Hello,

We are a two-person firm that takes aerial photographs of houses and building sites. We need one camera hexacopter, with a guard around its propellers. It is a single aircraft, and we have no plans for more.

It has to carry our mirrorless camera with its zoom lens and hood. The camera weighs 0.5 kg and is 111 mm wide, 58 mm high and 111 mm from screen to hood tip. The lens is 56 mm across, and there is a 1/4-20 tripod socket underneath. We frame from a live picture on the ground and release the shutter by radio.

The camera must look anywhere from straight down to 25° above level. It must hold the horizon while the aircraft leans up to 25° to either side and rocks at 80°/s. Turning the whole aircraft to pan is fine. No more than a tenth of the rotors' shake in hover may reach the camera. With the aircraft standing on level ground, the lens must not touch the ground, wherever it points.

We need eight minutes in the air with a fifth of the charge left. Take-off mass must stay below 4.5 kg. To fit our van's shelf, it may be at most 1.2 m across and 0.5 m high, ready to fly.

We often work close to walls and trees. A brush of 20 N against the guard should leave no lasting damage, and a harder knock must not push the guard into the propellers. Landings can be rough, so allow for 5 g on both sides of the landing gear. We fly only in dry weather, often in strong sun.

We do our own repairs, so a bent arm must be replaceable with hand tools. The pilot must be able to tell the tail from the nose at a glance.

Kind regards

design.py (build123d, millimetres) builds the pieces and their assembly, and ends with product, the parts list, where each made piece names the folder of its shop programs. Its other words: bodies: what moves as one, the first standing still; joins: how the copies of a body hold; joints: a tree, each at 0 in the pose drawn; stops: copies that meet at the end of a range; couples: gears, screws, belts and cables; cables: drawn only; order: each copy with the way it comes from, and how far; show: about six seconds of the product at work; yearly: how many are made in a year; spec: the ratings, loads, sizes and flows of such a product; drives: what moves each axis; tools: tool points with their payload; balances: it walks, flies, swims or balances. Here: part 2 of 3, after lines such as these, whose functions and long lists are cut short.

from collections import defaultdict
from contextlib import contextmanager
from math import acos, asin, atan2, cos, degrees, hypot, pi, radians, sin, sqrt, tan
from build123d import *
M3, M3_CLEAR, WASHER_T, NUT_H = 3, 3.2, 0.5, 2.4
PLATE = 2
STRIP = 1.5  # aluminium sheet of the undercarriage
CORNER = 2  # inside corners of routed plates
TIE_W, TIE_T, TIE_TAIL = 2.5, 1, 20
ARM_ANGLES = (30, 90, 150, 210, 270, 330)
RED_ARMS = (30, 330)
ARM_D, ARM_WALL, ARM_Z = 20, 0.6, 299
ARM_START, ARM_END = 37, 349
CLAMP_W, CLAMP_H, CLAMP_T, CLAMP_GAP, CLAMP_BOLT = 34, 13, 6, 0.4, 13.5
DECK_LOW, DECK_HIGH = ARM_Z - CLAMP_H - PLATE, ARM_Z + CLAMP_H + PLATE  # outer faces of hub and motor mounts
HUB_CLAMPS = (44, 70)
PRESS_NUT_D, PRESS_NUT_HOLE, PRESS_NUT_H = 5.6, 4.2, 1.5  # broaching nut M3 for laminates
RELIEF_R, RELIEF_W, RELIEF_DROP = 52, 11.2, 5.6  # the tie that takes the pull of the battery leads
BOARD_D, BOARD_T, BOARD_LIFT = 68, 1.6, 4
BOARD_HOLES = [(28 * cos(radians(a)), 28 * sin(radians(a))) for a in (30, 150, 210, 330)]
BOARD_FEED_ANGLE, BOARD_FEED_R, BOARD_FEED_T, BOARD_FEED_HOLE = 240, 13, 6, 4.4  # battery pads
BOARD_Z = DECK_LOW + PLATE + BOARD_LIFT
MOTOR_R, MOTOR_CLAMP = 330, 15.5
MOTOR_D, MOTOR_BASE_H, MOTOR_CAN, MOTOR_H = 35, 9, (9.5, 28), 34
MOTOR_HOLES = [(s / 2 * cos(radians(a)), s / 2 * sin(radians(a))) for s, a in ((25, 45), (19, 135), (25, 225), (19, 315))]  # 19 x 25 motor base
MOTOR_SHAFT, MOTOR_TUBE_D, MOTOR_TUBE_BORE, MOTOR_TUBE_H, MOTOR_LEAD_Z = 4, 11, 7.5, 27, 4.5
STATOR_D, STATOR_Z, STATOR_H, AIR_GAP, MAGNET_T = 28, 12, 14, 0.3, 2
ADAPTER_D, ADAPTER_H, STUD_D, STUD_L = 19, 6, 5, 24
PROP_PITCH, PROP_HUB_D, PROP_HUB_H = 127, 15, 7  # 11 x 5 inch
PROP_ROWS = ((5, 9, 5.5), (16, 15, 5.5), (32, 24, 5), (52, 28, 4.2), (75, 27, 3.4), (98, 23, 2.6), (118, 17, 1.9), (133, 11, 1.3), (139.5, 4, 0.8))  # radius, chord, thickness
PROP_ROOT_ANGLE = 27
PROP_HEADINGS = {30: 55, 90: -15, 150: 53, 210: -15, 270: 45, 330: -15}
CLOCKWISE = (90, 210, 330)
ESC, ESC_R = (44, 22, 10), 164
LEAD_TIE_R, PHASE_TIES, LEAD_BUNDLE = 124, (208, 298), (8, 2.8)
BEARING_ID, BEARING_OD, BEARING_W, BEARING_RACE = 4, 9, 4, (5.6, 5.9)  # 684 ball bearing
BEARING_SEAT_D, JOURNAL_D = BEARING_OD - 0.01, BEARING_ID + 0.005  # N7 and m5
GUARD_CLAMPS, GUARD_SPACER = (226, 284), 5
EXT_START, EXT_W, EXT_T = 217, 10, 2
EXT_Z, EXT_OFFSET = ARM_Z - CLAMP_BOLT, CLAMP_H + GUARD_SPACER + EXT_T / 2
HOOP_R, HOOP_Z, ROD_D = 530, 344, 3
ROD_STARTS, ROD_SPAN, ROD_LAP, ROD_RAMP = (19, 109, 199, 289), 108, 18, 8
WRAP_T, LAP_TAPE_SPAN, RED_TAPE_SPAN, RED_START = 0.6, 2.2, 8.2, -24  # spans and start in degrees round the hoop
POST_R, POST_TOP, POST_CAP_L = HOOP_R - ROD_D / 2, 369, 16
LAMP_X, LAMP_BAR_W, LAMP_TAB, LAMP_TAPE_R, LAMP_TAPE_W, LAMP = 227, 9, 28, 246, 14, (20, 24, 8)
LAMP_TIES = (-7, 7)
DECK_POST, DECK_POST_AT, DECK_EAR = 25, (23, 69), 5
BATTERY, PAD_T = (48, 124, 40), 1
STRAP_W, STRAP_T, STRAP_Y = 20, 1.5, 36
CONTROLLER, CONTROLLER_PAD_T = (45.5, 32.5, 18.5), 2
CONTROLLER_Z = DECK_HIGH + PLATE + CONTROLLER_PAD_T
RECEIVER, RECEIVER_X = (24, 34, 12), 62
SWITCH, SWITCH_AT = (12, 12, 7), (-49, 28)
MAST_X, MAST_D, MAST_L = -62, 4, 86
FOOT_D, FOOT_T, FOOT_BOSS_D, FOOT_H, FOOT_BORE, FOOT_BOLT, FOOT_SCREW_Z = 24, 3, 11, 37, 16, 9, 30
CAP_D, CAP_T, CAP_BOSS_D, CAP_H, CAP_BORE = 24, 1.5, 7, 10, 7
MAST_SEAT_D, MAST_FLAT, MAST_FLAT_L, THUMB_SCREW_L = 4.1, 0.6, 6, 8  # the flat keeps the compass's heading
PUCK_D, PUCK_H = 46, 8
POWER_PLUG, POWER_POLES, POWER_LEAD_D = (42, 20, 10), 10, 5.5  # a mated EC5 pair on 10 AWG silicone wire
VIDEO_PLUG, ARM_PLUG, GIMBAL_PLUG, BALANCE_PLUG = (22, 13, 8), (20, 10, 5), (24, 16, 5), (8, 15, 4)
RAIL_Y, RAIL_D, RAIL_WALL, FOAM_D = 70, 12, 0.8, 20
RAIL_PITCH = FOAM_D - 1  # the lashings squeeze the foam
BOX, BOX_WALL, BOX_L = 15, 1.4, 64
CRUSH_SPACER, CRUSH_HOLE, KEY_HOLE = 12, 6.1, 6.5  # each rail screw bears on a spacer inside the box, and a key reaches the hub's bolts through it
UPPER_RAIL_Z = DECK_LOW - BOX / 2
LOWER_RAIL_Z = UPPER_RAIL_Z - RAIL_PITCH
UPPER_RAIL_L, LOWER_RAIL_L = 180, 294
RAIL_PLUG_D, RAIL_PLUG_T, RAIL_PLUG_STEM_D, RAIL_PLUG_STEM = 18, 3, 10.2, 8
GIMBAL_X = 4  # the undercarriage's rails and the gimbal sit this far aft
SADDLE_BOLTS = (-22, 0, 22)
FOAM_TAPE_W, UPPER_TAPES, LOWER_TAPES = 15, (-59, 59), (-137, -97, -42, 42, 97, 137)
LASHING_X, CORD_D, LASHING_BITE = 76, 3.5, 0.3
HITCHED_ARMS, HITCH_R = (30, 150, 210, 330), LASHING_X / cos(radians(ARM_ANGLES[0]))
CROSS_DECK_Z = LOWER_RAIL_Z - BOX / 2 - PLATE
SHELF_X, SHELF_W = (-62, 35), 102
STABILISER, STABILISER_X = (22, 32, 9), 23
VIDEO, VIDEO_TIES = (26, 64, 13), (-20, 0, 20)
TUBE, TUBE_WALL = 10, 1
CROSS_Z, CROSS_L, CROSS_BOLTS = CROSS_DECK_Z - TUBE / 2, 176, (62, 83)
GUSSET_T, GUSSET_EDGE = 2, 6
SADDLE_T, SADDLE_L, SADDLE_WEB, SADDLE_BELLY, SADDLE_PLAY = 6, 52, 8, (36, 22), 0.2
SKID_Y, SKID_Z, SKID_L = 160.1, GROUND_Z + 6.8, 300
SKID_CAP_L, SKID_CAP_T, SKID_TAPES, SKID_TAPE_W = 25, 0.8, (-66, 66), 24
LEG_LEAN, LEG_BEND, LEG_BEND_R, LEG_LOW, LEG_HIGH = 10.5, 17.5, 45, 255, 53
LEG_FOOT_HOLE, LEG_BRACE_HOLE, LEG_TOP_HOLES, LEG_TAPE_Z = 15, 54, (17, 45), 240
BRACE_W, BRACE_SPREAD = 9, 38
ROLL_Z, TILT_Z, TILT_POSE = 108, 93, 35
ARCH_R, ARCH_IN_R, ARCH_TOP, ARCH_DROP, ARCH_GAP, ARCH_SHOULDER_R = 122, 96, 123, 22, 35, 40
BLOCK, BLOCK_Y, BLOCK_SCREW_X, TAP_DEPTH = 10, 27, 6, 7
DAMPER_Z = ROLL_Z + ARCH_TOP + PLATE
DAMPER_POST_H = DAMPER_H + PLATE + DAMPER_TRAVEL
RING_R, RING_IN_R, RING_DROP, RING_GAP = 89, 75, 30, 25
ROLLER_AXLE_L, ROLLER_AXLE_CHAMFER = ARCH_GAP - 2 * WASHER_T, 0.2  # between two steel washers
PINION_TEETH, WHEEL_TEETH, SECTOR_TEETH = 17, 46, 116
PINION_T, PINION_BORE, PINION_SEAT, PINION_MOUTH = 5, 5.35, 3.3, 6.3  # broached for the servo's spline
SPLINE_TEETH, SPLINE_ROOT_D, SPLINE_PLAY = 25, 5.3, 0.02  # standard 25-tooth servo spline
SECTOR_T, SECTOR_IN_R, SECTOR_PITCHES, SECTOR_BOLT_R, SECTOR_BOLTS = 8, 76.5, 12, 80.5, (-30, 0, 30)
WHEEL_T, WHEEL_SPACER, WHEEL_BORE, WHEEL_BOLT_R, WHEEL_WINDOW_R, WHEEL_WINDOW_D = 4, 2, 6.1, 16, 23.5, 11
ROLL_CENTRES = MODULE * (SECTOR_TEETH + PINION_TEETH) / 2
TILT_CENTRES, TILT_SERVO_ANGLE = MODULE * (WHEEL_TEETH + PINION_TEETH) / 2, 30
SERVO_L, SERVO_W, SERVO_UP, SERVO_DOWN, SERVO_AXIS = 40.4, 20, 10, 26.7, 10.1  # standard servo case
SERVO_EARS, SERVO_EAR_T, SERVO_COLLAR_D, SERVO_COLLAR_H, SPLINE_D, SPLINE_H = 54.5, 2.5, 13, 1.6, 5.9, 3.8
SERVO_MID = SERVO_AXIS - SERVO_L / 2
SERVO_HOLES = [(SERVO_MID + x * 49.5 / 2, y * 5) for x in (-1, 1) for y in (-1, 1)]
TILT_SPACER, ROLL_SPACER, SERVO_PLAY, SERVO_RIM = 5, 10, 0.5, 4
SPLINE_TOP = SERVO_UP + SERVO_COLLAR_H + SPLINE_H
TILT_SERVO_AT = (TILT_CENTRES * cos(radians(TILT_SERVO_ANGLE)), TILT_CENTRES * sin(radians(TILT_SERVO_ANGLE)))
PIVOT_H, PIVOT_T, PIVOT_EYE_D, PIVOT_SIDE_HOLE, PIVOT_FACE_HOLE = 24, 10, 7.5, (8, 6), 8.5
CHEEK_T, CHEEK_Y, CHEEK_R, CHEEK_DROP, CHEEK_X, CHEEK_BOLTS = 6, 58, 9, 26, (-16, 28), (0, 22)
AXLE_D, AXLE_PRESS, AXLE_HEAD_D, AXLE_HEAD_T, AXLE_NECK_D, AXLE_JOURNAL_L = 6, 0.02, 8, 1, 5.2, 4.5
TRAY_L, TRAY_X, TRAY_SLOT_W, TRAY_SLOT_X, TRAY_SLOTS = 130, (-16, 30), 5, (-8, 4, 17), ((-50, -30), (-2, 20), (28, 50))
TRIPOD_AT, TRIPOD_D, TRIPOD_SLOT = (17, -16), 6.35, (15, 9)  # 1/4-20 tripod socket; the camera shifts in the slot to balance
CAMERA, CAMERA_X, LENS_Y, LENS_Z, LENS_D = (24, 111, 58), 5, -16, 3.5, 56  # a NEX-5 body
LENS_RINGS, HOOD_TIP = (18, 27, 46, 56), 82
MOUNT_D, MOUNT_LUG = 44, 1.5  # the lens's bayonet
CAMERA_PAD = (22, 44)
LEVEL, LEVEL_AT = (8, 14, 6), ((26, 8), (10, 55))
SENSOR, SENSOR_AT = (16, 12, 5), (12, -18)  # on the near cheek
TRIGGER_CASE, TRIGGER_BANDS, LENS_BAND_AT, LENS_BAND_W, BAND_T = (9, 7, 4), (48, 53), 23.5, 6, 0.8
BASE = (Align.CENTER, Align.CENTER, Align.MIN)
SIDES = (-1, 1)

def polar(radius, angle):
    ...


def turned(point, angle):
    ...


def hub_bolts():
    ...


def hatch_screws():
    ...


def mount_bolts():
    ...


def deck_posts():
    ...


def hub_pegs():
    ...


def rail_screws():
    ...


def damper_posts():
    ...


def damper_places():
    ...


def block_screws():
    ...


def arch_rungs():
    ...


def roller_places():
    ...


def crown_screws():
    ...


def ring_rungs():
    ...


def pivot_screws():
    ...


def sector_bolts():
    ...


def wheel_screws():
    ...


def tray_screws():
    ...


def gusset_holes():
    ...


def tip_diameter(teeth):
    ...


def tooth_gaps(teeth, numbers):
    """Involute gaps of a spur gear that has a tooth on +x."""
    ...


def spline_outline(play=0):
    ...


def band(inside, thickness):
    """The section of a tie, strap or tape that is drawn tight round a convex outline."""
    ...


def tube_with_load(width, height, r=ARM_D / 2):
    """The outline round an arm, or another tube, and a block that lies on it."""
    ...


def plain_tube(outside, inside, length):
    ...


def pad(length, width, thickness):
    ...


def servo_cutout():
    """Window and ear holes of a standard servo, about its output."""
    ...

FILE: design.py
def make_pinion():
    """Stands on the face toward its servo."""
    with BuildPart() as pinion:
        with BuildSketch():
            Circle(tip_diameter(PINION_TEETH) / 2)
            add(tooth_gaps(PINION_TEETH, range(PINION_TEETH)), mode=Mode.SUBTRACT)
            Circle(M3_CLEAR / 2, mode=Mode.SUBTRACT)
        extrude(amount=PINION_T)
        with Locations(Plane.XY.rotated((180, 0, 0))):
            CounterSinkHole(PINION_BORE / 2, PINION_MOUTH / 2, PINION_SEAT, 90)
        with BuildSketch():
            Polygon(*spline_outline(SPLINE_PLAY), align=None)
        extrude(amount=PINION_SEAT, mode=Mode.SUBTRACT)
    return pinion.part


def make_bearing_block():
    """Its top face looks at the cradle; the seat takes a 684 bearing."""
    with BuildPart() as block:
        Box(RING_GAP, PIVOT_H, PIVOT_T, align=(Align.CENTER, Align.CENTER, Align.MAX))
        CounterSinkHole(BEARING_SEAT_D / 2, BEARING_SEAT_D / 2 + 0.3, BEARING_W, 90)
        Hole(PIVOT_EYE_D / 2)
        with Locations(*[(s * PIVOT_FACE_HOLE, 0, 0) for s in SIDES]):
            Hole(M3 / 2)
        with Locations(*[Plane((s * RING_GAP / 2, v * PIVOT_SIDE_HOLE[0], -PIVOT_SIDE_HOLE[1]), z_dir=(s, 0, 0)) for s in SIDES for v in SIDES]):
            Hole(M3 / 2, TAP_DEPTH)
    return block.part


def make_servo_bracket():
    """About the tilt axis: x aft, y up."""
    with BuildPart() as bracket:
        with BuildSketch() as outline:
            with Locations((-RING_GAP / 2, 0)):
                Rectangle(TILT_SERVO_AT[0] + RING_GAP / 2, PIVOT_H, align=(Align.MIN, Align.CENTER))
            with Locations((TILT_SERVO_AT[0], TILT_SERVO_AT[1] + SERVO_MID)):
                Rectangle(SERVO_W + 2 * SERVO_RIM, SERVO_EARS + SERVO_RIM + 2)
            fillet(outline.vertices(), CORNER)
            with Locations(Location(TILT_SERVO_AT, 90)):
                add(servo_cutout(), mode=Mode.SUBTRACT)
            Circle(PIVOT_EYE_D / 2, mode=Mode.SUBTRACT)
            with Locations(*[(s * PIVOT_FACE_HOLE, 0) for s in SIDES]):
                Circle(M3_CLEAR / 2, mode=Mode.SUBTRACT)
        extrude(amount=PLATE)
    return bracket.part


def cheek_outline():
    """About the tilt axis: x aft, y up."""
    feet = [(CHEEK_X[1], -CHEEK_DROP), (CHEEK_X[1], -CHEEK_DROP + 9), (CHEEK_X[0], -CHEEK_DROP + 9), (CHEEK_X[0], -CHEEK_DROP)]
    touch = [polar(CHEEK_R, degrees(atan2(y, x) + s * acos(CHEEK_R / hypot(x, y)))) for (x, y), s in zip(feet[1:3], (1, -1))]
    with BuildSketch() as outline:
        with BuildLine():
            Polyline(touch[1], feet[2], feet[3], feet[0], feet[1], touch[0])
            ThreePointArc(touch[0], (0, CHEEK_R), touch[1])
        make_face()
        fillet(outline.vertices().filter_by(lambda v: v.Y < -CHEEK_R), 2)
    return outline.sketch


def make_cheek():
    with BuildPart() as cheek:
        extrude(cheek_outline(), CHEEK_T, dir=(0, 0, 1))
        with Locations((0, 0, CHEEK_T)):
            CounterSinkHole(AXLE_D / 2, AXLE_D / 2 + 0.3, counter_sink_angle=90)
            with Locations(*wheel_screws()):
                Hole(M3 / 2)
        with Locations(*[Plane((x, -CHEEK_DROP, CHEEK_T / 2), z_dir=(0, -1, 0)) for x in CHEEK_BOLTS]):
            Hole(M3 / 2, TAP_DEPTH)
    return cheek.part


def axle_steps():
    """Diameter and end of each step, from the underside of the head."""
    return ((AXLE_D + AXLE_PRESS, CHEEK_T), (AXLE_D - AXLE_PRESS, CHEEK_T + WHEEL_SPACER + WHEEL_T), (AXLE_NECK_D, RING_IN_R - CHEEK_Y), (JOURNAL_D, RING_IN_R - CHEEK_Y + AXLE_JOURNAL_L))


def make_stub_axle():
    with BuildPart() as axle:
        Cylinder(AXLE_HEAD_D / 2, AXLE_HEAD_T, align=(Align.CENTER, Align.CENTER, Align.MAX))
        for diameter, end in axle_steps():
            Cylinder(diameter / 2, end, align=BASE)
        chamfer(axle.edges().group_by(Axis.Z)[-1], 0.4)
    return axle.part


def make_tray():
    with BuildPart() as tray:
        with BuildSketch():
            with Locations((sum(TRAY_X) / 2, 0)):
                RectangleRounded(TRAY_X[1] - TRAY_X[0], TRAY_L, 3)
            for start, end in TRAY_SLOTS:
                with Locations(*[(x, (start + end) / 2) for x in TRAY_SLOT_X]):
                    SlotOverall(end - start, TRAY_SLOT_W, rotation=90, mode=Mode.SUBTRACT)
            with Locations(TRIPOD_AT):
                SlotOverall(*TRIPOD_SLOT, mode=Mode.SUBTRACT)
            with Locations(*tray_screws()):
                Circle(M3_CLEAR / 2, mode=Mode.SUBTRACT)
        extrude(amount=PLATE)
    return tray.part


def make_camera_pad():
    with BuildPart() as sheet:
        add(pad(*CAMERA_PAD, PAD_T))
        with BuildSketch():
            SlotOverall(*TRIPOD_SLOT)
        extrude(amount=PAD_T, mode=Mode.SUBTRACT)
    return sheet.part


# Bought: motor and propeller

def make_motor_base():
    with BuildPart() as base:
        with BuildSketch(Plane.XZ):
            Polygon((0, 0), (MOTOR_D / 2 - 1.5, 0), (MOTOR_D / 2, 3), (MOTOR_D / 2, MOTOR_BASE_H), (MOTOR_D / 2 - 1.5, MOTOR_BASE_H), (MOTOR_D / 2 - 1.5, 5),
                    (MOTOR_TUBE_D / 2, 5), (MOTOR_TUBE_D / 2, MOTOR_TUBE_H), (0, MOTOR_TUBE_H), align=None)
        revolve(axis=Axis.Z)
        Cylinder(MOTOR_TUBE_BORE / 2, MOTOR_TUBE_H, align=BASE, mode=Mode.SUBTRACT)
        with Locations((0, 0, 0), (0, 0, MOTOR_TUBE_H - BEARING_W)):
            Cylinder(BEARING_OD / 2, BEARING_W, align=BASE, mode=Mode.SUBTRACT)
        with Locations(*MOTOR_HOLES):
            Cylinder(M3 / 2, 5, align=BASE, mode=Mode.SUBTRACT)
        with Locations(*[(s * (MOTOR_D / 2 - 2), 0, 0) for s in SIDES]):
            Box(8, 8, 6, align=BASE, mode=Mode.SUBTRACT)  # air inlets
    return base.part


def make_motor_stator():
    with BuildPart() as stator:
        with BuildSketch(Plane.XY.offset(STATOR_Z)):
            Circle(STATOR_D / 2)
            Circle(STATOR_D / 2 - 1, mode=Mode.SUBTRACT)
            with PolarLocations(STATOR_D / 2, 12, 15):
                Rectangle(4, 1.6, mode=Mode.SUBTRACT)  # slots between the tooth tips
            Circle(MOTOR_TUBE_D / 2 + 2.5)
            Circle(MOTOR_TUBE_D / 2, mode=Mode.SUBTRACT)
        extrude(amount=STATOR_H)
        with Locations((0, 0, STATOR_Z + STATOR_H / 2)):
            with PolarLocations(STATOR_D / 2 - 3.6, 12):
                Box(5.6, 3.8, STATOR_H + 4)  # coils
    return stator.part


def make_motor_bearing():
    return plain_tube(BEARING_OD, MOTOR_SHAFT + 0.04, BEARING_W)


def make_motor_can():
    inner = STATOR_D / 2 + AIR_GAP
    with BuildPart() as can:
        with BuildSketch(Plane.XY.offset(STATOR_Z)):
            Circle(inner + MAGNET_T + 0.1)
            Circle(inner, mode=Mode.SUBTRACT)
            with PolarLocations(inner + MAGNET_T / 2, 14):
                Rectangle(2 * MAGNET_T, 1.4, mode=Mode.SUBTRACT)  # between the magnets
        extrude(amount=STATOR_H)
        with BuildSketch(Plane.XY.offset(MOTOR_CAN[0])):
            Circle(MOTOR_D / 2)
            Circle(inner + MAGNET_T, mode=Mode.SUBTRACT)
        extrude(amount=MOTOR_CAN[1] - MOTOR_CAN[0])
    return can.part


def make_motor_cap():
    """The bell's vented top, with the shaft and its circlip."""
    with BuildPart() as cap:
        with Locations((0, 0, MOTOR_CAN[1])):
            Cylinder(MOTOR_D / 2, MOTOR_H - MOTOR_CAN[1], align=BASE)
            chamfer(cap.edges().group_by(Axis.Z)[-1], 1.5)
            Cylinder(MOTOR_D / 2 - 2, 3, align=BASE, mode=Mode.SUBTRACT)
            with PolarLocations(12.6, 6):
                Cylinder(2.7, MOTOR_H, align=BASE, mode=Mode.SUBTRACT)
        with Locations((0, 0, MOTOR_TUBE_H + 0.05)):
            Cylinder(BEARING_RACE[0] / 2, MOTOR_H - MOTOR_TUBE_H - 1, align=BASE)
        with Locations((0, 0, -2)):
            Cylinder(MOTOR_SHAFT / 2, MOTOR_H, align=BASE)
        with Locations((0, 0, -0.65)):
            Cylinder(3.5, 0.6, align=BASE)
    return cap.part


def make_propeller_adapter():
    with BuildPart() as adapter:
        Cylinder(ADAPTER_D / 2, ADAPTER_H, align=BASE)
        chamfer(adapter.edges().group_by(Axis.Z)[-1], 1)
        Cylinder(STUD_D / 2, ADAPTER_H + STUD_L, align=BASE)
        chamfer(adapter.edges().group_by(Axis.Z)[-1], 0.5)
    return adapter.part


def propeller(hand):
    """hand 1 turns anticlockwise seen from above: its leading edge is the high one."""
    foil = ((0.4, 0), (0.3, 0.5), (0.05, 0.7), (-0.3, 0.42), (-0.6, 0), (-0.3, -0.12), (0.05, -0.28), (0.3, -0.3))
    with BuildPart() as blade:
        for radius, chord, thickness in PROP_ROWS:
            angle = min(degrees(atan2(PROP_PITCH, 2 * pi * radius)), PROP_ROOT_ANGLE * min(radius / 16, 1))
            points = [turned((u * chord, v * thickness), angle) for u, v in foil]
            with BuildSketch(Plane.YZ.offset(radius)):
                with BuildLine():
                    Spline([(hand * u, v + PROP_HUB_H / 2 - 0.5) for u, v in points], periodic=True)
                make_face()
        loft()
    with BuildPart() as prop:
        Cylinder(PROP_HUB_D / 2, PROP_HUB_H, align=BASE)
        with PolarLocations(0, 2):
            add(blade.part)
        Cylinder(STUD_D / 2 + 0.05, PROP_HUB_H, align=BASE, mode=Mode.SUBTRACT)
    return prop.part


def make_anticlockwise_propeller():
    return propeller(1)


def make_clockwise_propeller():
    return propeller(-1)


# Bought: electrics and camera

def case(size, radius):
    with BuildPart() as box:
        Box(*size, align=BASE)
        fillet(box.edges(), radius)
    return box.part


def make_speed_controller():
    return case(ESC, 3)


def make_controller_tie():
    with BuildPart() as tie:
        with BuildSketch() as inside:
            add(tube_with_load(*ESC[1:]))
            fillet(inside.vertices().group_by(Axis.Y)[-1], 3)
            add(band(inside.sketch, TIE_T), mode=Mode.REPLACE)
        extrude(amount=TIE_W / 2, both=True)
        with Locations((ESC[1] / 2 + TIE_T / 2, ARM_D / 2 + 3, 0)):
            Box(3.6, 5, 4.7, align=(Align.MIN, Align.CENTER, Align.CENTER))
    return tie.part


def make_lead_tie():
    with BuildPart() as tie:
        extrude(band(tube_with_load(*LEAD_BUNDLE), TIE_T), TIE_W / 2, both=True)
        with Locations((0, ARM_D / 2 + LEAD_BUNDLE[1] + TIE_T / 2, 0)):
            Box(5, 3.6, 4.7, align=(Align.CENTER, Align.MIN, Align.CENTER))
    return tie.part


def make_relief_tie():
    """Through the top plate and round both battery leads. y is up from the plate's top."""
    with BuildSketch() as inside:
        Rectangle(RELIEF_W, PLATE + RELIEF_DROP, align=(Align.CENTER, Align.MAX))
    with BuildPart() as tie:
        extrude(band(inside.sketch, TIE_T), TIE_W / 2, both=True)
        with Locations((0, TIE_T / 2, 0)):
            Box(5, 3.6, 4.7, align=(Align.CENTER, Align.MIN, Align.CENTER))
    return tie.part


def make_battery():
    return case(BATTERY, 3)


def make_battery_strap():
    with BuildSketch() as inside:
        Rectangle(BATTERY[0], PLATE + PAD_T + BATTERY[2], align=(Align.CENTER, Align.MIN))
        fillet(inside.vertices().group_by(Axis.Y)[-1], 3)
    with BuildPart() as strap:
        extrude(band(inside.sketch, STRAP_T), STRAP_W / 2, both=True)
    return strap.part


def mated_plug(size):
    """Plug and socket, along x. The bevelled corners key them."""
    with BuildPart() as plug:
        Box(*size)
        chamfer(plug.edges().filter_by(Axis.X).group_by(Axis.Y)[0], size[2] / 4)
        fillet(plug.edges().filter_by(Axis.X).group_by(Axis.Y)[-1], size[2] / 5)
        with BuildSketch(Plane.YZ):
            Rectangle(2 * size[1], 2 * size[2])
            RectangleRounded(size[1] - 1, size[2] - 1, size[2] / 3, mode=Mode.SUBTRACT)
        extrude(amount=0.3, both=True, mode=Mode.SUBTRACT)
    return plug.part


def make_power_plug():
    return mated_plug(POWER_PLUG)


def make_video_plug():
    return mated_plug(VIDEO_PLUG)


def make_arm_plug():
    return mated_plug(ARM_PLUG)


def make_gimbal_plug():
    return mated_plug(GIMBAL_PLUG)


def make_balance_plug():
    with BuildPart() as plug:
        Box(*BALANCE_PLUG)
        with Locations(*[(0, s * (BALANCE_PLUG[1] / 2 - 2), BALANCE_PLUG[2] / 2) for s in SIDES]):
            Box(BALANCE_PLUG[0], 1, 1.4)  # keys
    return plug.part


def make_stabiliser():
    return case(STABILISER, 1.5)


def make_attitude_sensor():
    return case(SENSOR, 1)


def make_servo_plug():
    with BuildPart() as plug:
        Box(24, 8, 4)
        fillet(plug.edges().filter_by(Axis.X), 1)
    return plug.part


def make_flight_controller():
    with BuildPart() as unit:
        add(case(CONTROLLER, 2))
        with Locations(*[(s * CONTROLLER[0] / 2, 0, CONTROLLER[2] / 2 + 1) for s in SIDES]):
            Box(6, CONTROLLER[1] - 5, 11)  # rows of three-pin plugs in their sockets
    return unit.part


def make_receiver():
    return case(RECEIVER, 1.5)


def make_arming_switch():
    with BuildPart() as switch:
        add(case(SWITCH, 1))
        Cylinder(3, SWITCH[2] + 3, align=BASE)
    return switch.part


def make_lamp_unit():
    with BuildPart() as unit:
        add(case(LAMP, 1.5))
        with Locations((LAMP[0] / 2, 0, LAMP[2] / 2)):
            Sphere(3)
    return unit.part


def make_lamp_tie():
    """Round the lamp unit and its bar. y is up from the unit's underside."""
    right = [(LAMP[0] / 2, 0), (LAMP[0] / 2, LAMP[2]), (LAMP_BAR_W / 2, LAMP[2] + STRIP)]
    with BuildSketch() as inside:
        Polygon(*right, *[(-x, y) for x, y in reversed(right)], align=None)
    with BuildPart() as tie:
        extrude(band(inside.sketch, TIE_T), TIE_W / 2, both=True)
        with Locations((0, LAMP[2] + STRIP + TIE_T / 2, 0)):
            Box(5, 3.6, 4.7, align=(Align.CENTER, Align.MIN, Align.CENTER))
    return tie.part


def make_satellite_puck():
    with BuildPart() as puck:
        with BuildSketch(Plane.XZ) as section:
            r = PUCK_D / 2
            Polygon((0, 0), (r - 6, 0), (r, 2), (r, 4.5), (r - 7, PUCK_H), (0, PUCK_H), align=None)
            fillet(section.vertices().filter_by(lambda v: v.X > 1), 1.5)
            with Locations((r, 3.2)):
                Rectangle(0.8, 0.4, mode=Mode.SUBTRACT)  # seam of the two shells
        revolve(axis=Axis.Z)
    return puck.part


def make_video_transmitter():
    with BuildPart() as unit:
        add(case(VIDEO, 1))
        with Locations((0, VIDEO[1] / 2 - 1, VIDEO[2] / 2)):
            Cylinder(3, 24, rotation=(-90, 0, 0), align=BASE)  # stub aerial
    return unit.part


def make_video_tie():
    with BuildSketch() as inside:
        Rectangle(VIDEO[0], VIDEO[2] + PLATE, align=(Align.CENTER, Align.MIN))
    with BuildPart() as tie:
        extrude(band(inside.sketch, TIE_T), TIE_W / 2, both=True)
        with Locations((-VIDEO[0] / 2 - TIE_T / 2, VIDEO[2] / 2, 0)):
            Box(3.6, 5, 4.7, align=(Align.MAX, Align.CENTER, Align.CENTER))
    return tie.part


def make_servo_case():
    with BuildPart() as servo:
        with Locations((SERVO_MID, 0, (SERVO_UP - SERVO_DOWN) / 2)):
            Box(SERVO_L, SERVO_W, SERVO_UP + SERVO_DOWN)
        fillet(servo.edges().filter_by(Axis.Z), 1)
        with BuildSketch():
            with Locations((SERVO_MID, 0)):
                RectangleRounded(SERVO_EARS + 1, SERVO_W, 1.5)
            with Locations(*SERVO_HOLES):
                Circle(M3_CLEAR / 2, mode=Mode.SUBTRACT)  # eyelets
        extrude(amount=SERVO_EAR_T)
        with Locations((0, 0, SERVO_UP)):
            Cylinder(SERVO_COLLAR_D / 2, SERVO_COLLAR_H, align=BASE)
        with Locations((0, 0, SERVO_UP + SERVO_COLLAR_H)):
            Hole(SPLINE_D / 2 + 0.03, 8)
    return servo.part


def make_servo_output():
    with BuildPart() as output:
        with BuildSketch(Plane.XY.offset(SPLINE_TOP - SPLINE_H)):
            Polygon(*spline_outline(), align=None)
        extrude(amount=SPLINE_H)
        with Locations((0, 0, SPLINE_TOP - SPLINE_H)):
            Cylinder(SPLINE_D / 2, 7.95, align=(Align.CENTER, Align.CENTER, Align.MAX))
        with Locations((0, 0, SPLINE_TOP)):
            Hole(M3 / 2, 6)
    return output.part


def make_camera_body():
    """About the tilt axis; the lens mount looks to -x."""
    floor = -CHEEK_DROP + PAD_T
    with BuildPart() as body:
        with Locations((CAMERA_X + CAMERA[0] / 2, 0, floor)):
            Box(*CAMERA, align=BASE)
        with Locations((CAMERA_X + 2, CAMERA[1] / 2 - 15, floor)):
            Box(30, 30, CAMERA[2] - 6, align=BASE)  # grip
        fillet(body.edges().filter_by(Axis.Z).group_by(Axis.X)[0], 9)
        fillet(body.edges().filter_by(Axis.Z).filter_by(lambda e: e.center().X > CAMERA_X + 1 or e.center().Y < 0), 4)
        with Locations((CAMERA_X - 3, CAMERA[1] / 2 - 15, floor + CAMERA[2] - 6)):
            Cylinder(4.5, 2, align=BASE)  # shutter button
        with Locations((CAMERA_X + CAMERA[0], -10, LENS_Z)):
            Box(1, 74, 46, mode=Mode.SUBTRACT)  # screen
        with Locations(Plane((CAMERA_X, LENS_Y, LENS_Z), z_dir=(1, 0, 0))):
            Cylinder(MOUNT_D / 2, 2 * MOUNT_LUG, align=BASE, mode=Mode.SUBTRACT)
            with Locations((0, 0, MOUNT_LUG)):
                Cylinder(MOUNT_D / 2 + MOUNT_LUG, MOUNT_LUG, align=BASE, mode=Mode.SUBTRACT)
        with Locations((*TRIPOD_AT, floor)):
            Cylinder(TRIPOD_D / 2, 6, align=BASE, mode=Mode.SUBTRACT)
    return body.part


def make_lens_barrel():
    """Along z, which is measured from the tilt axis."""
    r, (barrel, grip, zoom, front), throat, lug = LENS_D / 2, LENS_RINGS, MOUNT_D / 2, -CAMERA_X - MOUNT_LUG
    bayonet = [(0, lug - MOUNT_LUG), (throat + MOUNT_LUG, lug - MOUNT_LUG), (throat + MOUNT_LUG, lug), (throat, lug), (throat, -CAMERA_X)]
    hood_seat = [(r - 4, front), (r - 4, front + 1), (r - 3, front + 1), (r - 3, front + 2), (r - 6, front + 2)]
    glass_seat = [(r - 7, front - 3), (r - 6, front - 3), (r - 6, front - 4), (0, front - 4)]
    with BuildPart() as lens:
        with BuildSketch(Plane.XZ):
            Polygon(*bayonet, (r - 1, -CAMERA_X), (r - 1, barrel), (r, barrel + 1), (r, grip), (r - 2, grip), (r - 2, zoom), (r, zoom), (r, zoom + 4), (r - 0.6, zoom + 4.5),
                    (r, zoom + 5), (r, front), *hood_seat, *glass_seat, align=None)
        revolve(axis=Axis.Z)
    return lens.part


def make_zoom_ring():
    with BuildPart() as ring:
        with BuildSketch(Plane.XY.offset(LENS_RINGS[1])):
            Circle(LENS_D / 2)
            Circle(LENS_D / 2 - 2, mode=Mode.SUBTRACT)
            with PolarLocations(LENS_D / 2, 36):
                Rectangle(0.8, 1.2, mode=Mode.SUBTRACT)
        extrude(amount=LENS_RINGS[2] - LENS_RINGS[1])
    return ring.part


def make_front_glass():
    r, z = LENS_D / 2 - 7, LENS_RINGS[3] - 3
    with BuildPart() as glass:
        with BuildSketch(Plane.XZ):
            with BuildLine():
                Polyline((0, z + 4), (0, z - 1), (r + 1, z - 1), (r + 1, z), (r, z))
                TangentArc((0, z + 4), (r, z), tangent=(1, 0))
            make_face()
        revolve(axis=Axis.Z)
    return glass.part


def make_lens_hood():
    """Long petals above and below (along y), short ones at the sides."""
    r, start = LENS_D / 2, LENS_RINGS[3]
    with BuildPart() as hood:
        with BuildSketch(Plane.XZ):
            Polygon((r - 4, start), (r - 1, start), (r + 0.5, HOOD_TIP), (r - 1, HOOD_TIP), (r - 3, start + 2), (r - 3, start + 1), (r - 4, start + 1), align=None)
        revolve(axis=Axis.Z)
        with BuildSketch(Plane.XZ) as petals:
            tip, notch, short = HOOD_TIP - 0.2, start + 8, start + 17
            right = [(r + 2, short + 3), (r - 5, notch), (10, tip)]
            Polygon(*reversed(right), (r + 2, HOOD_TIP + 5), (-r - 2, HOOD_TIP + 5), *[(-x, z) for x, z in right], align=None)
            fillet(petals.vertices().filter_by(lambda v: abs(v.X) < r), 3)
        extrude(amount=LENS_D, both=True, mode=Mode.SUBTRACT)
    return hood.part


def make_shutter_trigger():
    return case(TRIGGER_CASE, 1)


def lens_band(load, width):
    with BuildPart() as rubber:
        extrude(band(tube_with_load(*load, LENS_D / 2), BAND_T), width / 2, both=True)
    return rubber.part


def make_trigger_band():
    return lens_band(TRIGGER_CASE[1:], 3)


def make_lens_band():
    """Holds the trigger's lead close to the tilt axis."""
    return lens_band((3, 1), LENS_BAND_W)


def make_spirit_level():
    return case(LEVEL, 2)


def make_tripod_screw():
    with BuildPart() as screw:
        with BuildSketch():
            Circle(9)
            with PolarLocations(9.3, 18):
                Circle(0.8, mode=Mode.SUBTRACT)
        extrude(amount=4)
        Cylinder(TRIPOD_D / 2, 8, align=(Align.CENTER, Align.CENTER, Align.MAX))
    return screw.part


# Bought: fasteners and bearings

def make_button_screw(length):
    """ISO 7380 M3."""
    with BuildPart() as screw:
        with BuildSketch(Plane.XZ):
            with BuildLine():
                Polyline((1.15, 1.65), (0, 1.65), (0, -length), (1.15, -length), (M3 / 2, 0.35 - length), (M3 / 2, 0), (2.85, 0), (2.85, 0.25))
                RadiusArc((2.85, 0.25), (1.15, 1.65), -3.2)
            make_face()
        revolve(axis=Axis.Z)
        with BuildSketch(Plane.XY.offset(1.65)):
            RegularPolygon(1, 6, major_radius=False)
        extrude(amount=-1.1, mode=Mode.SUBTRACT)
    return screw.part


def make_cap_screw(length):
    """ISO 4762 M3."""
    with BuildPart() as screw:
        Cylinder(2.75, M3, align=BASE)
        chamfer(screw.edges().group_by(Axis.Z)[-1], 0.25)
        Cylinder(M3 / 2, length, align=(Align.CENTER, Align.CENTER, Align.MAX))
        chamfer(screw.edges().group_by(Axis.Z)[0], 0.35)
        with BuildSketch(Plane.XY.offset(M3)):
            RegularPolygon(1.25, 6, major_radius=False)
        extrude(amount=-1.6, mode=Mode.SUBTRACT)
    return screw.part


def make_lock_nut(thread, flats, hexagon, height):
    """ISO 10511."""
    with BuildPart() as nut:
        with BuildSketch():
            RegularPolygon(flats / 2, 6, major_radius=False)
        extrude(amount=hexagon)
        with Locations((0, 0, hexagon)):
            Cone(0.47 * flats, 0.4 * flats, height - hexagon, align=BASE)
        Cylinder(thread / 2, height, align=BASE, mode=Mode.SUBTRACT)
    return nut.part


def make_nut():
    """ISO 4032 M3."""
    with BuildPart() as nut:
        with BuildSketch():
            RegularPolygon(2.75, 6, major_radius=False)
            Circle(M3 / 2, mode=Mode.SUBTRACT)
        extrude(amount=NUT_H)
    return nut.part

def make_press_nut():
    # The knurl on its shank cuts into the laminate; the shank is drawn at the hole's size
    with BuildPart() as nut:
        Cylinder(PRESS_NUT_D / 2, PRESS_NUT_H, align=(Align.CENTER, Align.CENTER, Align.MAX))
        Cylinder(PRESS_NUT_HOLE / 2, PRESS_NUT_H, align=BASE)
        Cylinder(M3 / 2, 2 * PRESS_NUT_H, mode=Mode.SUBTRACT)
    return nut.part


def make_thumb_screw():
    with BuildPart() as screw:
        Cylinder(3, 5, align=BASE)
        with Locations((0, 0, 5)):
            Cylinder(6, 2.5, align=BASE)
        Cylinder(M3 / 2, THUMB_SCREW_L, align=(Align.CENTER, Align.CENTER, Align.MAX))
    return screw.part


def make_bearing_inner_ring():
    return plain_tube(BEARING_RACE[0], BEARING_ID, BEARING_W)


def make_bearing_outer_ring():
    return plain_tube(BEARING_OD, BEARING_RACE[1], BEARING_W)


# Where each copy goes, in the order of assembly

places, bodies, joins, order = defaultdict(list), defaultdict(list), [], []
open_steps = [order]
X, Y, Z = Vector(1, 0, 0), Vector(0, 1, 0), Vector(0, 0, 1)


def frame(origin, z, x=None):
    return Location(Plane(origin=origin, x_dir=x, z_dir=z))


def point(at, *p):
    return (at * Pos(*p)).position


def way(at, *d):
    return point(at, *d) - at.position


def listed(vector):
    return [round(v, 4) + 0.0 for v in vector]


def place(piece, at, body="frame"):
    places[piece].append(at)
    bodies[body].append(name := f"{piece}-{len(places[piece])}")
    return name


def step(names, come=Z, travel=60):
    open_steps[-1].append({"put": list(names), "from": listed(come), "travel": travel})


def put(piece, spots, come=Z, body="frame", travel=60):
    """Copies of one piece that come in from one side."""
    names = [place(piece, at, body) for at in (spots if isinstance(spots, list) else [spots])]
    step(names, come, travel)
    return names if isinstance(spots, list) else names[0]


def wrap(piece, at, round_these, how="tied", body="frame"):
    """A tie, tape or strap that is closed where it sits."""
    open_steps[-1].append({"put": [name := place(piece, at, body)], "in_place": how})
    joins.extend([name, other, "tie" if how == "tied" else "glue"] for other in round_these)
    return name


@contextmanager
def group(name, come, travel=80):
    open_steps.append(steps := [])
    yield
    open_steps.pop()
    open_steps[-1].append({"group": name, "steps": steps})
    step(["@" + name], come, travel)


def screws(length, heads, out, body="frame"):
    """M3 screws whose heads look along out."""
    return put(f"Screw M3x{length}", [frame(p, out) for p in heads], out, body, length + 2)


def nuts(seats, out, body="frame"):
    return put("Lock nut M3", [frame(p, out) for p in seats], out, body, 10)


def bolts(length, heads, out, grip, body="frame"):
    screws(length, heads, out, body)
    nuts([Vector(p) - out * grip for p in heads], -out, body)


def press_nuts(plate, spots, come):
    """spots lie on the face from which the nuts come."""
    joins.extend([nut, plate, "press"] for nut in put("Press nut", [frame(p, -come) for p in spots], come, travel=10))


def crush_spacers(spots, out):
    """spots lie on the face that carries the boxes. Gives the seats of the screws' heads."""
    put(f"Spacer {CRUSH_SPACER}", [frame(Vector(p) + out * BOX_WALL, out) for p in spots], out, travel=20)
    return [Vector(p) + out * (BOX_WALL + CRUSH_SPACER) for p in spots]


def arm_frame(angle):
    return Rot(0, 0, angle)


def guard_side(angle):
    """The two red extensions face each other."""
    return -1 if angle == RED_ARMS[0] else 1


def clamp_half(at, radius, outward):
    return at * frame((radius, 0, ARM_Z), X, Vector(outward).cross(X))


def build_rail(name, at, length, sleeve, tapes):
    """A rail in its box, with sleeves, tapes and plugs. Gives the sleeves, front and rear."""
    box = put(f"{name} rail box", at)
    tube = put(f"{name} rail", at, X, travel=length)
    joins.append([tube, box, "glue"])
    sleeves = {}
    for s in SIDES:
        sleeves[s] = put(sleeve, at * frame((s * BOX_L / 2, 0, 0), X * s, Y), X * s, travel=length / 2)
        plug = put("Rail plug", at * frame((s * (length / 2 + RAIL_PLUG_T), 0, 0), -X * s), X * s, travel=20)
        joins.extend([[plug, tube, "glue"], [sleeves[s], tube, "glue"]])
    for x in tapes:
        wrap("Foam tape", at * frame((x - FOAM_TAPE_W / 2, 0, 0), X), [sleeves[1 if x > 0 else -1]], "wound")
    return sleeves


def build_hub():
    """The bolts stand in the bottom plate first, and locate all that is threaded onto them."""
    bottom = put("Hub bottom plate", Pos(0, 0, DECK_LOW))
    press_nuts(bottom, [(*p, DECK_LOW) for p in BOARD_HOLES], -Z)
    press_nuts(bottom, [(*p, DECK_LOW + PLATE) for p in hub_pegs() + rail_screws()], Z)
    screws(8, [(*p, DECK_LOW) for p in hub_pegs()], -Z)
    put(f"Spacer {BOARD_LIFT}", [Pos(*p, DECK_LOW + PLATE) for p in BOARD_HOLES])
    put("Distribution board", Pos(0, 0, BOARD_Z))
    screws(10, [(*p, BOARD_Z + BOARD_T) for p in BOARD_HOLES], Z)
    screws(35, [(*p, DECK_LOW) for p in hub_bolts()], -Z)
    halves = lambda d: [clamp_half(arm_frame(a), r, d) for a in ARM_ANGLES for r in HUB_CLAMPS]
    put("Clamp half", halves(-Z))
    arms = dict(zip(ARM_ANGLES, put("Arm", [arm_frame(a) * frame((ARM_START, 0, ARM_Z), X, Z) for a in ARM_ANGLES])))
    put("Clamp half", halves(Z))
    with group("hub top", Z):
        press_nuts(put("Hub top plate", Pos(0, 0, DECK_HIGH - PLATE)), [(*p, DECK_HIGH - PLATE) for p in hatch_screws()], -Z)
        put("Mast foot", Pos(MAST_X, 0, DECK_HIGH))
        bolts(10, [(MAST_X, s * FOOT_BOLT, DECK_HIGH + FOOT_T) for s in SIDES], Z, FOOT_T + PLATE)
        put("Standoff 25", [Pos(*p, DECK_HIGH) for p in deck_posts()])
        screws(8, [(*p, DECK_HIGH - PLATE) for p in deck_posts()], -Z)
    nuts([(*p, DECK_HIGH) for p in hub_bolts()], Z)
    sleeves = {}
    for s in SIDES:
        with group(f"upper rail {s}", -Z):
            sleeves[s] = build_rail("Upper", Pos(0, s * RAIL_Y, UPPER_RAIL_Z), UPPER_RAIL_L, "Short foam sleeve", UPPER_TAPES)
    screws(18, crush_spacers([(*p, DECK_LOW) for p in rail_screws()], -Z), -Z)
    return arms, sleeves


def build_motor(angle, arm):
    at, rotor = arm_frame(angle), f"rotor {angle}"
    seat = at * Pos(MOTOR_R, 0, DECK_HIGH)
    halves = lambda d: put("Clamp half", [clamp_half(at, MOTOR_R + s * MOTOR_CLAMP, d) for s in SIDES], -d)
    with group(f"motor {angle}", Z):
        put("Motor plate", seat * Pos(0, 0, -PLATE))
        step([place("Motor base", seat), place("Motor stator", seat), place("Motor bearing", seat), place("Motor bearing", seat * Pos(0, 0, MOTOR_TUBE_H - BEARING_W)),
              place("Motor can", seat, rotor), place("Motor cap", seat, rotor), place("Propeller adapter", seat * Pos(0, 0, MOTOR_H), rotor)])
        screws(6, [point(seat, *p, -PLATE) for p in MOTOR_HOLES], -Z)
        screws(35, [point(seat, *p, 0) for p in mount_bolts()], Z)
        halves(Z)
    with group(f"mount {angle}", -Z):
        press_nuts(put("Mount plate", at * Pos(MOTOR_R, 0, DECK_LOW)), [point(at, MOTOR_R, 0, DECK_LOW + PLATE)], Z)
        screws(8, [point(at, MOTOR_R, 0, DECK_LOW)], -Z)
        halves(-Z)
    nuts([point(seat, *p, DECK_LOW - DECK_HIGH) for p in mount_bolts()], -Z)
    esc = put("Speed controller", at * Pos(ESC_R, 0, ARM_Z + ARM_D / 2))
    wrap("Controller tie", at * frame((ESC_R - 3, 0, ARM_Z), X, Y), [arm, esc])
    wrap("Lead tie", at * frame((LEAD_TIE_R, 0, ARM_Z), X, Y), [arm])
    for r in PHASE_TIES:
        wrap("Lead tie", at * frame((r, 0, ARM_Z), X, Z * guard_side(angle)), [arm])


def build_extension(angle):
    at, side = arm_frame(angle), guard_side(angle)
    out = way(at, 0, side, 0)
    for d in SIDES:
        put("Clamp half", [clamp_half(at, r, Y * d) for r in GUARD_CLAMPS], way(at, 0, d, 0), travel=20)
    bolts(35, [point(at, r, side * CLAMP_H, ARM_Z + CLAMP_BOLT) for r in GUARD_CLAMPS], out, 2 * CLAMP_H)
    put(f"Spacer {GUARD_SPACER}", [frame(point(at, r, side * CLAMP_H, EXT_Z), out) for r in GUARD_CLAMPS], out, travel=10)
    strip = put("Red extension" if angle in RED_ARMS else "Extension", at * Pos(0, side * EXT_OFFSET, EXT_Z), out, travel=20)
    bolts(40, [point(at, r, side * (EXT_OFFSET + EXT_T / 2), EXT_Z) for r in GUARD_CLAMPS], out, 2 * CLAMP_H + GUARD_SPACER + EXT_T)
    if angle not in RED_ARMS:
        joins.append([put("Post cap", at * Pos(POST_R - EXT_T / 2, side * EXT_OFFSET, POST_TOP + 0.5 - POST_CAP_L), travel=20), strip, "glue"])
    return strip


def build_hoop(strips):
    rods = {a: put("Hoop rod", Pos(0, 0, HOOP_Z) * Rot(0, 0, a), Vector(*polar(1, a + ROD_SPAN / 2)), travel=30) for a in ROD_STARTS}
    rods_at = lambda angle: [rod for a, rod in rods.items() if (angle - a) % 360 < ROD_SPAN]
    for a in ROD_STARTS:
        tape, span = ("Red tape", RED_TAPE_SPAN) if a == ROD_STARTS[0] else ("Lap tape", LAP_TAPE_SPAN)
        for start in (a + 0.1, a + ROD_LAP - span - 0.1):
            wrap(tape, Pos(0, 0, HOOP_Z) * Rot(0, 0, start), rods_at(start), "wound")
    wrap("Red sleeve", Pos(0, 0, HOOP_Z) * Rot(0, 0, ROD_STARTS[-1]), rods_at(RED_START), "wound")
    for angle, strip in strips.items():
        side = guard_side(angle)
        here = rods_at(angle + side * degrees(atan2(EXT_OFFSET, HOOP_R)))
        wrap("Lap tie" if len(here) > 1 else "Hoop tie", arm_frame(angle) * frame((POST_R, side * EXT_OFFSET, HOOP_Z), -Y, X), [strip, *here])


def build_top(arms):
    bar = put("Lamp bar", Pos(LAMP_X, 0, ARM_Z + ARM_D / 2))
    for a in RED_ARMS:
        wrap("Lamp tape", arm_frame(a) * frame((LAMP_TAPE_R, 0, ARM_Z), X, Y), [arms[a], bar], "wound")
    lamp = put("Lamp unit", Pos(LAMP_X, 0, ARM_Z + ARM_D / 2 - LAMP[2]), -Z)
    for y in LAMP_TIES:
        wrap("Lamp tie", frame((LAMP_X, y, ARM_Z + ARM_D / 2 - LAMP[2]), -Y, X), [lamp, bar])
    wrap("Relief tie", arm_frame(BOARD_FEED_ANGLE) * frame((RELIEF_R, 0, DECK_HIGH), X, Y), ["Hub top plate-1"])
    hatch = put("Hatch", Pos(0, 0, DECK_HIGH))
    screws(6, [(*p, DECK_HIGH + PLATE) for p in hatch_screws()], Z)
    foam = put("Controller pad", Pos(0, 0, DECK_HIGH + PLATE))
    joins.extend([[foam, hatch, "glue"], [put("Flight controller", Pos(0, 0, CONTROLLER_Z)), foam, "glue"]])
    joins.append([put("Receiver", Pos(RECEIVER_X, 0, DECK_HIGH)), "Hub top plate-1", "glue"])
    joins.append([put("Arming switch", Pos(*SWITCH_AT, DECK_HIGH)), "Hub top plate-1", "glue"])
    deck = put("Battery deck", Pos(0, 0, DECK_HIGH + DECK_POST))
    screws(8, [(*p, DECK_HIGH + DECK_POST + PLATE) for p in deck_posts()], Z)
    joins.append([put("Battery pad", Pos(0, 0, BATTERY_Z - PAD_T)), deck, "glue"])
    with group("mast", Z, 30):
        mast = put("Mast", Pos(MAST_X, 0, MAST_Z))
        cap = put("Mast cap", frame((MAST_X, 0, PUCK_Z), -Z))
        joins.extend([[cap, mast, "glue"], [put("Satellite puck", Pos(MAST_X, 0, PUCK_Z)), cap, "glue"]])
    with group("mast screw", -Y, 10):
        put("Thumb screw", frame((MAST_X, MAST_FLAT - MAST_D / 2 - THUMB_SCREW_L, DECK_HIGH + FOOT_SCREW_Z), -Y))
        put("Nut M3", frame((MAST_X, -FOOT_BOSS_D / 2, DECK_HIGH + FOOT_SCREW_Z), -Y), Y, travel=10)


def leg_frame(side):
    """z up the leg from its foot, x inward, y along the skid."""
    up = Vector(0, -side * sin(radians(LEG_LEAN)), cos(radians(LEG_LEAN)))
    return frame(Vector(0, side * SKID_Y, SKID_Z) + up * TUBE / 2, up, Vector(0, -side * up.Z, side * up.Y))


def build_leg(side):
    at, low, face = leg_frame(side), -TUBE / 2, TUBE / 2
    out = way(at, -1, 0, 0)
    leg = put("Leg", at)
    skid = put("Skid", at * frame((0, 0, low), X, Y), way(at, 0, 0, -1))
    put("Foot plate", at * frame((-face, 0, low), -X, Z), out)
    for s in SIDES:
        put("Brace", at * frame((s * face, s * BRACE_SPREAD, low), X * s, (0, -s * BRACE_SPREAD, LEG_BRACE_HOLE - low)), out * -s)
    bolts(16, [point(at, -face - STRIP, y, z) for y, z in ((0, low), (0, LEG_FOOT_HOLE), (-BRACE_SPREAD, low))] + [point(at, -face, BRACE_SPREAD, low)], out, TUBE + STRIP)
    bolts(18, [point(at, -face - STRIP, 0, LEG_BRACE_HOLE)], out, TUBE + 2 * STRIP)
    for s in SIDES:
        cap = put("Skid cap", at * frame((0, s * (SKID_L / 2 + 1 - SKID_CAP_L), low), Y * s, X), way(at, 0, s, 0), travel=30)
        joins.append([cap, skid, "glue"])
    if side > 0:
        for y in SKID_TAPES:
            wrap("Skid tape", at * frame((0, y - SKID_TAPE_W / 2, low), Y, X), [skid], "wound")
    else:
        wrap("Leg tape", at * Pos(0, 0, LEG_TAPE_Z), [leg], "wound")


CRADLE = Pos(GIMBAL_X, 0, TILT_Z) * Rot(0, -TILT_POSE, 0)
LENS = CRADLE * frame((0, LENS_Y, LENS_Z), -X, -Y)
ROLL_SERVO = frame((GIMBAL_X + ARCH_GAP / 2 - ROLL_SPACER, 0, ROLL_Z + ROLL_CENTRES), -X, Y)
TILT_SERVO = frame((GIMBAL_X + TILT_SERVO_AT[0], RING_IN_R + TILT_SPACER + SERVO_EAR_T, TILT_Z + TILT_SERVO_AT[1]), -Y, Z)
BATTERY_Z = DECK_HIGH + DECK_POST + PLATE + PAD_T
MAST_Z = DECK_HIGH + FOOT_H - FOOT_BORE
PUCK_Z = MAST_Z + MAST_L + CAP_H - CAP_BORE
VIDEO_AT = Pos(GIMBAL_X + SHELF_X[0] + VIDEO[0] / 2, 0, CROSS_DECK_Z - VIDEO[2])
TRIGGER = LENS * frame((0, LENS_D / 2, LENS_RINGS[3] - 5.5), Y, Z)


def across(x):
    """The plane of an arch, so far aft of the gimbal's middle."""
    return frame((GIMBAL_X + x, 0, ROLL_Z), X, Y)


def build_servo(name, at, carrier, side, spacer, screw, tooth):
    """A servo on spacers from a plate, which lies above (side 1) or below its ears, and its pinion, of which one tooth points along tooth."""
    axis, shaft, grip = way(at, 0, 0, 1), f"{name} pinion", SERVO_EAR_T + spacer + PLATE
    put(f"Spacer {spacer}", [at * Pos(*p, SERVO_EAR_T if side > 0 else -spacer) for p in SERVO_HOLES], -axis * side, carrier)
    step([place("Servo case", at, carrier), place("Servo output", frame(at.position, axis, tooth), shaft)], -axis * side, 40)
    bolts(screw, [point(at, *p, grip if side > 0 else SERVO_EAR_T - grip) for p in SERVO_HOLES], axis * side, grip, carrier)
    put("Pinion", frame(point(at, 0, 0, SPLINE_TOP - PINION_SEAT), axis, tooth), axis, shaft, 6)
    screws(6, [point(at, 0, 0, SPLINE_TOP - PINION_SEAT + PINION_T)], axis, shaft)


def build_cradle():
    side = lambda y: CRADLE * frame((0, y, 0), -Y, X)
    up, outer = way(CRADLE, 0, 0, 1), CHEEK_Y + CHEEK_T
    tray = put("Tray", CRADLE * Pos(0, 0, -CHEEK_DROP - PLATE), body="cradle")
    for s, y in ((-1, -CHEEK_Y), (1, outer)):
        with group(f"cheek {s}", up):
            cheek = put("Cheek", side(y), body="cradle")
            joins.append([put("Stub axle", CRADLE * frame((0, s * CHEEK_Y, 0), Y * s), -Y * s, "cradle", 30), cheek, "press"])
    screws(8, [point(CRADLE, *p, -CHEEK_DROP - PLATE) for p in tray_screws()], -up, "cradle")
    put(f"Spacer {WHEEL_SPACER}", [side(outer + WHEEL_SPACER) * Pos(*p) for p in wheel_screws()], Y, "cradle")
    put("Tilt wheel", side(outer + WHEEL_SPACER + WHEEL_T), Y, "cradle")
    screws(12, [point(side(outer + WHEEL_SPACER + WHEEL_T), *p, 0) for p in wheel_screws()], Y, "cradle")
    joins.append([put("Camera pad", CRADLE * Pos(*TRIPOD_AT, -CHEEK_DROP), up, "cradle"), tray, "glue"])
    for (x, y), turn in zip(LEVEL_AT, (0, 90)):
        joins.append([put("Spirit level", CRADLE * Pos(x, y, -CHEEK_DROP - PLATE - LEVEL[2]) * Rot(0, 0, turn), -up, "cradle"), tray, "glue"])
    joins.append([put("Attitude sensor", side(-outer) * Pos(*SENSOR_AT), -Y, "cradle"), "Cheek-1", "glue"])


def build_roll_frame():
    build_cradle()
    for s in SIDES:
        at = frame((GIMBAL_X, s * RING_IN_R, TILT_Z), -Y * s, X)
        with group(f"pivot {s}", Y * s, 30):
            block = put("Bearing block", at, body="roll frame")
            seat = at * Pos(0, 0, -BEARING_W)
            step([outer := place("Bearing outer ring", seat, "roll frame"), inner := place("Bearing inner ring", seat, "cradle")], -Y * s, 10)
            joins.extend([[outer, block, "press"], [inner, f"Stub axle-{SIDES.index(s) + 1}", "press"]])
            if s > 0:
                put("Servo bracket", at, -Y, "roll frame")
                screws(8, [point(at, d * PIVOT_FACE_HOLE, 0, PLATE) for d in SIDES], -Y, "roll frame")
                tooth = TILT_SERVO_ANGLE - (TILT_POSE - TILT_SERVO_ANGLE) * WHEEL_TEETH / PINION_TEETH
                build_servo("tilt", TILT_SERVO, "roll frame", 1, TILT_SPACER, 14, (cos(radians(tooth)), 0, sin(radians(tooth))))
    rear, front = across(RING_GAP / 2), across(-RING_GAP / 2 - PLATE)
    with group("front ring", -X, 30):
        put("Roll ring", front, body="roll frame")
        put("Roll sector", front * Pos(0, 0, PLATE), X, "roll frame")
        bolts(16, [point(front, *p, 0) for p in sector_bolts()], -X, PLATE + SECTOR_T, "roll frame")
        put("Standoff 25", [front * Pos(*p, PLATE) for p in ring_rungs()], X, "roll frame")
        screws(8, [point(front, *p, 0) for p in ring_rungs()], -X, "roll frame")
    screws(8, [point(front, *p, 0) for p in pivot_screws()], -X, "roll frame")
    put("Roll ring", rear, Z, "roll frame", 100)
    screws(8, [point(rear, *p, PLATE) for p in ring_rungs() + pivot_screws()], X, "roll frame")


def build_gimbal(deck):
    rear, front, middle = across(ARCH_GAP / 2), across(-ARCH_GAP / 2 - PLATE), across(0)
    washers = lambda z, come: put("Washer M3", [middle * Pos(*p, z) for p in roller_places()], come, travel=10)
    put("Rear arch", rear)
    build_servo("roll", ROLL_SERVO, "frame", -1, ROLL_SPACER, 20, Z)
    with group("roll frame", -Z, 200):
        build_roll_frame()
    washers(ROLLER_AXLE_L / 2, -X)
    for k, p in enumerate(roller_places()):
        with group(f"roller {k + 1}", way(middle, *p, 0).normalized() * (1 if hypot(*p) > RING_R else -1), 20):
            put("Roller axle", middle * Pos(*p))
            put("Roller", middle * Pos(*p), -X, f"roller {k + 1}")
    put("Standoff 35", [rear * Pos(*p, -ARCH_GAP) for p in arch_rungs()], -X)
    put("Crown block", [Pos(GIMBAL_X, y, ROLL_Z + z) for y, z in crown_screws()], -X)
    spots = arch_rungs() + roller_places() + crown_screws()
    screws(8, [point(rear, *p, PLATE) for p in spots], X)
    washers(-ARCH_GAP / 2, -X)
    put("Front arch", front, -X)
    screws(8, [point(front, *p, 0) for p in spots], -X)
    with group("gimbal top", Z):
        plate = put("Gimbal top plate", Pos(GIMBAL_X, 0, ROLL_Z + ARCH_TOP))
        dampers = put("Damper", [Pos(GIMBAL_X + x, y, DAMPER_Z) for x, y in damper_places()], travel=10)
        joins.extend([damper, other, "snap"] for damper in dampers for other in (plate, deck))
    screws(8, [(GIMBAL_X + x, y, ROLL_Z + ARCH_TOP + PLATE) for x, y in block_screws()], Z)


def build_undercarriage():
    deck = put("Cross deck", Pos(GIMBAL_X, 0, CROSS_DECK_Z))
    sleeves = {}
    for s in SIDES:
        with group(f"lower rail {s}", Z):
            sleeves[s] = build_rail("Lower", Pos(GIMBAL_X, s * RAIL_Y, LOWER_RAIL_Z), LOWER_RAIL_L, "Long foam sleeve", LOWER_TAPES)
    seats = crush_spacers([(x, s * RAIL_Y, CROSS_DECK_Z + PLATE) for x in SADDLE_BOLTS for s in SIDES], Z)
    with group("legs", -Z):
        put("Cross tube", frame((0, 0, CROSS_Z), Z, Y))
        for s in SIDES:
            with group(f"leg {s}", Y * s):
                build_leg(s)
            for d in SIDES:
                put("Gusset", frame((d * (TUBE + GUSSET_T) / 2 - s * GUSSET_T / 2, 0, CROSS_Z), X * s, Y * s), X * d)
            bolts(20, [(-TUBE / 2 - GUSSET_T, s * y, CROSS_Z + z) for y, z in gusset_holes()], -X, TUBE + 2 * GUSSET_T)
    put("Saddle", [frame((0, s * RAIL_Y + SADDLE_T / 2, CROSS_DECK_Z), -Y, X) for s in SIDES], -Z, travel=20)
    screws(22, [p for p in seats if p.X], Z)
    screws(35, [p for p in seats if not p.X], Z)
    joins.append([put("Stabiliser", Pos(GIMBAL_X + STABILISER_X, 0, CROSS_DECK_Z + PLATE)), deck, "glue"])
    video = put("Video transmitter", VIDEO_AT, -Z)
    for y in VIDEO_TIES:
        wrap("Video tie", VIDEO_AT * frame((0, y, 0), -Y, X), [video, deck])
    with group("gimbal", -Z, 250):
        build_gimbal(deck)
    put("Damper post", [Pos(GIMBAL_X + x, y, CROSS_DECK_Z - DAMPER_POST_H) for x, y in damper_posts()], -Z, travel=25)
    screws(8, [(GIMBAL_X + x, y, CROSS_DECK_Z + PLATE) for x, y in damper_posts()], Z)
    return sleeves


def build_load():
    """Camera, battery and propellers go on before each flight."""
    # Body, lens and hood are bought as a kit and go in as one; their bayonets are drawn as closed rings
    step([place("Camera body", CRADLE, "cradle"), *[place(p, LENS, "cradle") for p in ("Lens barrel", "Zoom ring", "Front glass", "Lens hood")]], way(CRADLE, 1, 0, 0), 150)
    down = way(CRADLE, 0, 0, -1)
    put("Tripod screw", frame(point(CRADLE, *TRIPOD_AT, -CHEEK_DROP - PLATE), down), down, "cradle", 12)
    trigger = put("Shutter trigger", TRIGGER, way(TRIGGER, 0, 0, 1), "cradle", 10)
    for z in TRIGGER_BANDS:
        wrap("Trigger band", LENS * Pos(0, 0, z), ["Lens barrel-1", trigger], body="cradle")
    wrap("Lens band", LENS * Pos(0, 0, LENS_BAND_AT), ["Lens barrel-1"], body="cradle")
    battery = put("Battery", Pos(0, 0, BATTERY_Z))
    for s in SIDES:
        wrap("Battery strap", frame((0, s * STRAP_Y, DECK_HIGH + DECK_POST), -Y, X), [battery, "Battery deck-1"])
    for a in ARM_ANGLES:
        seat, rotor = Pos(*polar(MOTOR_R, a), DECK_HIGH + MOTOR_H + ADAPTER_H) * Rot(0, 0, PROP_HEADINGS[a]), f"rotor {a}"
        put("Clockwise propeller" if a in CLOCKWISE else "Anticlockwise propeller", seat, body=rotor)
        put("Washer M5", seat * Pos(0, 0, PROP_HUB_H), body=rotor)
        put("Lock nut M5", seat * Pos(0, 0, PROP_HUB_H + 1), body=rotor)


def build_craft():
    arms, upper = build_hub()
    for a in ARM_ANGLES:
        build_motor(a, arms[a])
    build_top(arms)
    build_hoop({a: build_extension(a) for a in ARM_ANGLES})
    with group("undercarriage", -Z):
        lower = build_undercarriage()
    for y in SIDES:
        for x in SIDES:
            wrap("Lashing", frame((x * LASHING_X, y * RAIL_Y, LOWER_RAIL_Z + RAIL_PITCH / 2), X * y, Y * y), [upper[y][x], lower[y][x]])
    for a in HITCHED_ARMS:
        wrap("Arm hitch", arm_frame(a) * frame((HITCH_R, 0, ARM_Z), X), [arms[a]])
    build_load()


build_craft()


# Cables

cables = []
RED, BLACK, WHITE, GREEN = "#d81e2c plastic", "black rubber", "#e8d8d0 plastic", "#3fae7c plastic"
PAIR, SERVO_CORES = (BLACK, RED), (BLACK, "#8a2a24 plastic", "#5a3a24 plastic")


def cable(diameter, finish, start, *course, end):
    """start and end are the headings at its ends. A point lies on the airframe unless it comes as (body, point)."""
    course = [(p[0], Vector(p[1])) if isinstance(p, tuple) and isinstance(p[0], str) else ("frame", Vector(p)) for p in course]
    spots = [p for _, p in course]
    middle = [(b - a).normalized() * (c - b).length + (c - b).normalized() * (b - a).length for a, b, c in zip(spots, spots[1:], spots[2:])]
    headings = [Vector(h).normalized() for h in (start, *middle, end)]
    cables.append({"d": diameter, "finish": finish, "through": [[body, listed(p), listed(h)] for (body, p), h in zip(course, headings)]})


def cores(diameter, finishes, across, *course, end):
    """Wires side by side on one course; across is the way in which they are spread at its start."""
    cable(diameter, BLACK, *course, end=end)
    middle, across, spread = cables.pop()["through"], Vector(across), []
    for _, _, heading in middle:
        spread.append(across := (across - Vector(heading) * across.dot(Vector(heading))).normalized())
    for k, finish in enumerate(finishes):
        shift = (k - (len(finishes) - 1) / 2) * diameter
        cables.append({"d": diameter, "finish": finish, "through": [[body, listed(Vector(p) + side * shift), heading] for (body, p, heading), side in zip(middle, spread)]})


def hang(piece, at, come):
    """A plug that its cable carries."""
    put(piece, at, come, travel=80)
    return at


def along(origin, heading, up):
    """x along a heading, z as near to up as may be."""
    heading, up = Vector(heading).normalized(), Vector(up)
    return frame(origin, up - heading * up.dot(heading), heading)
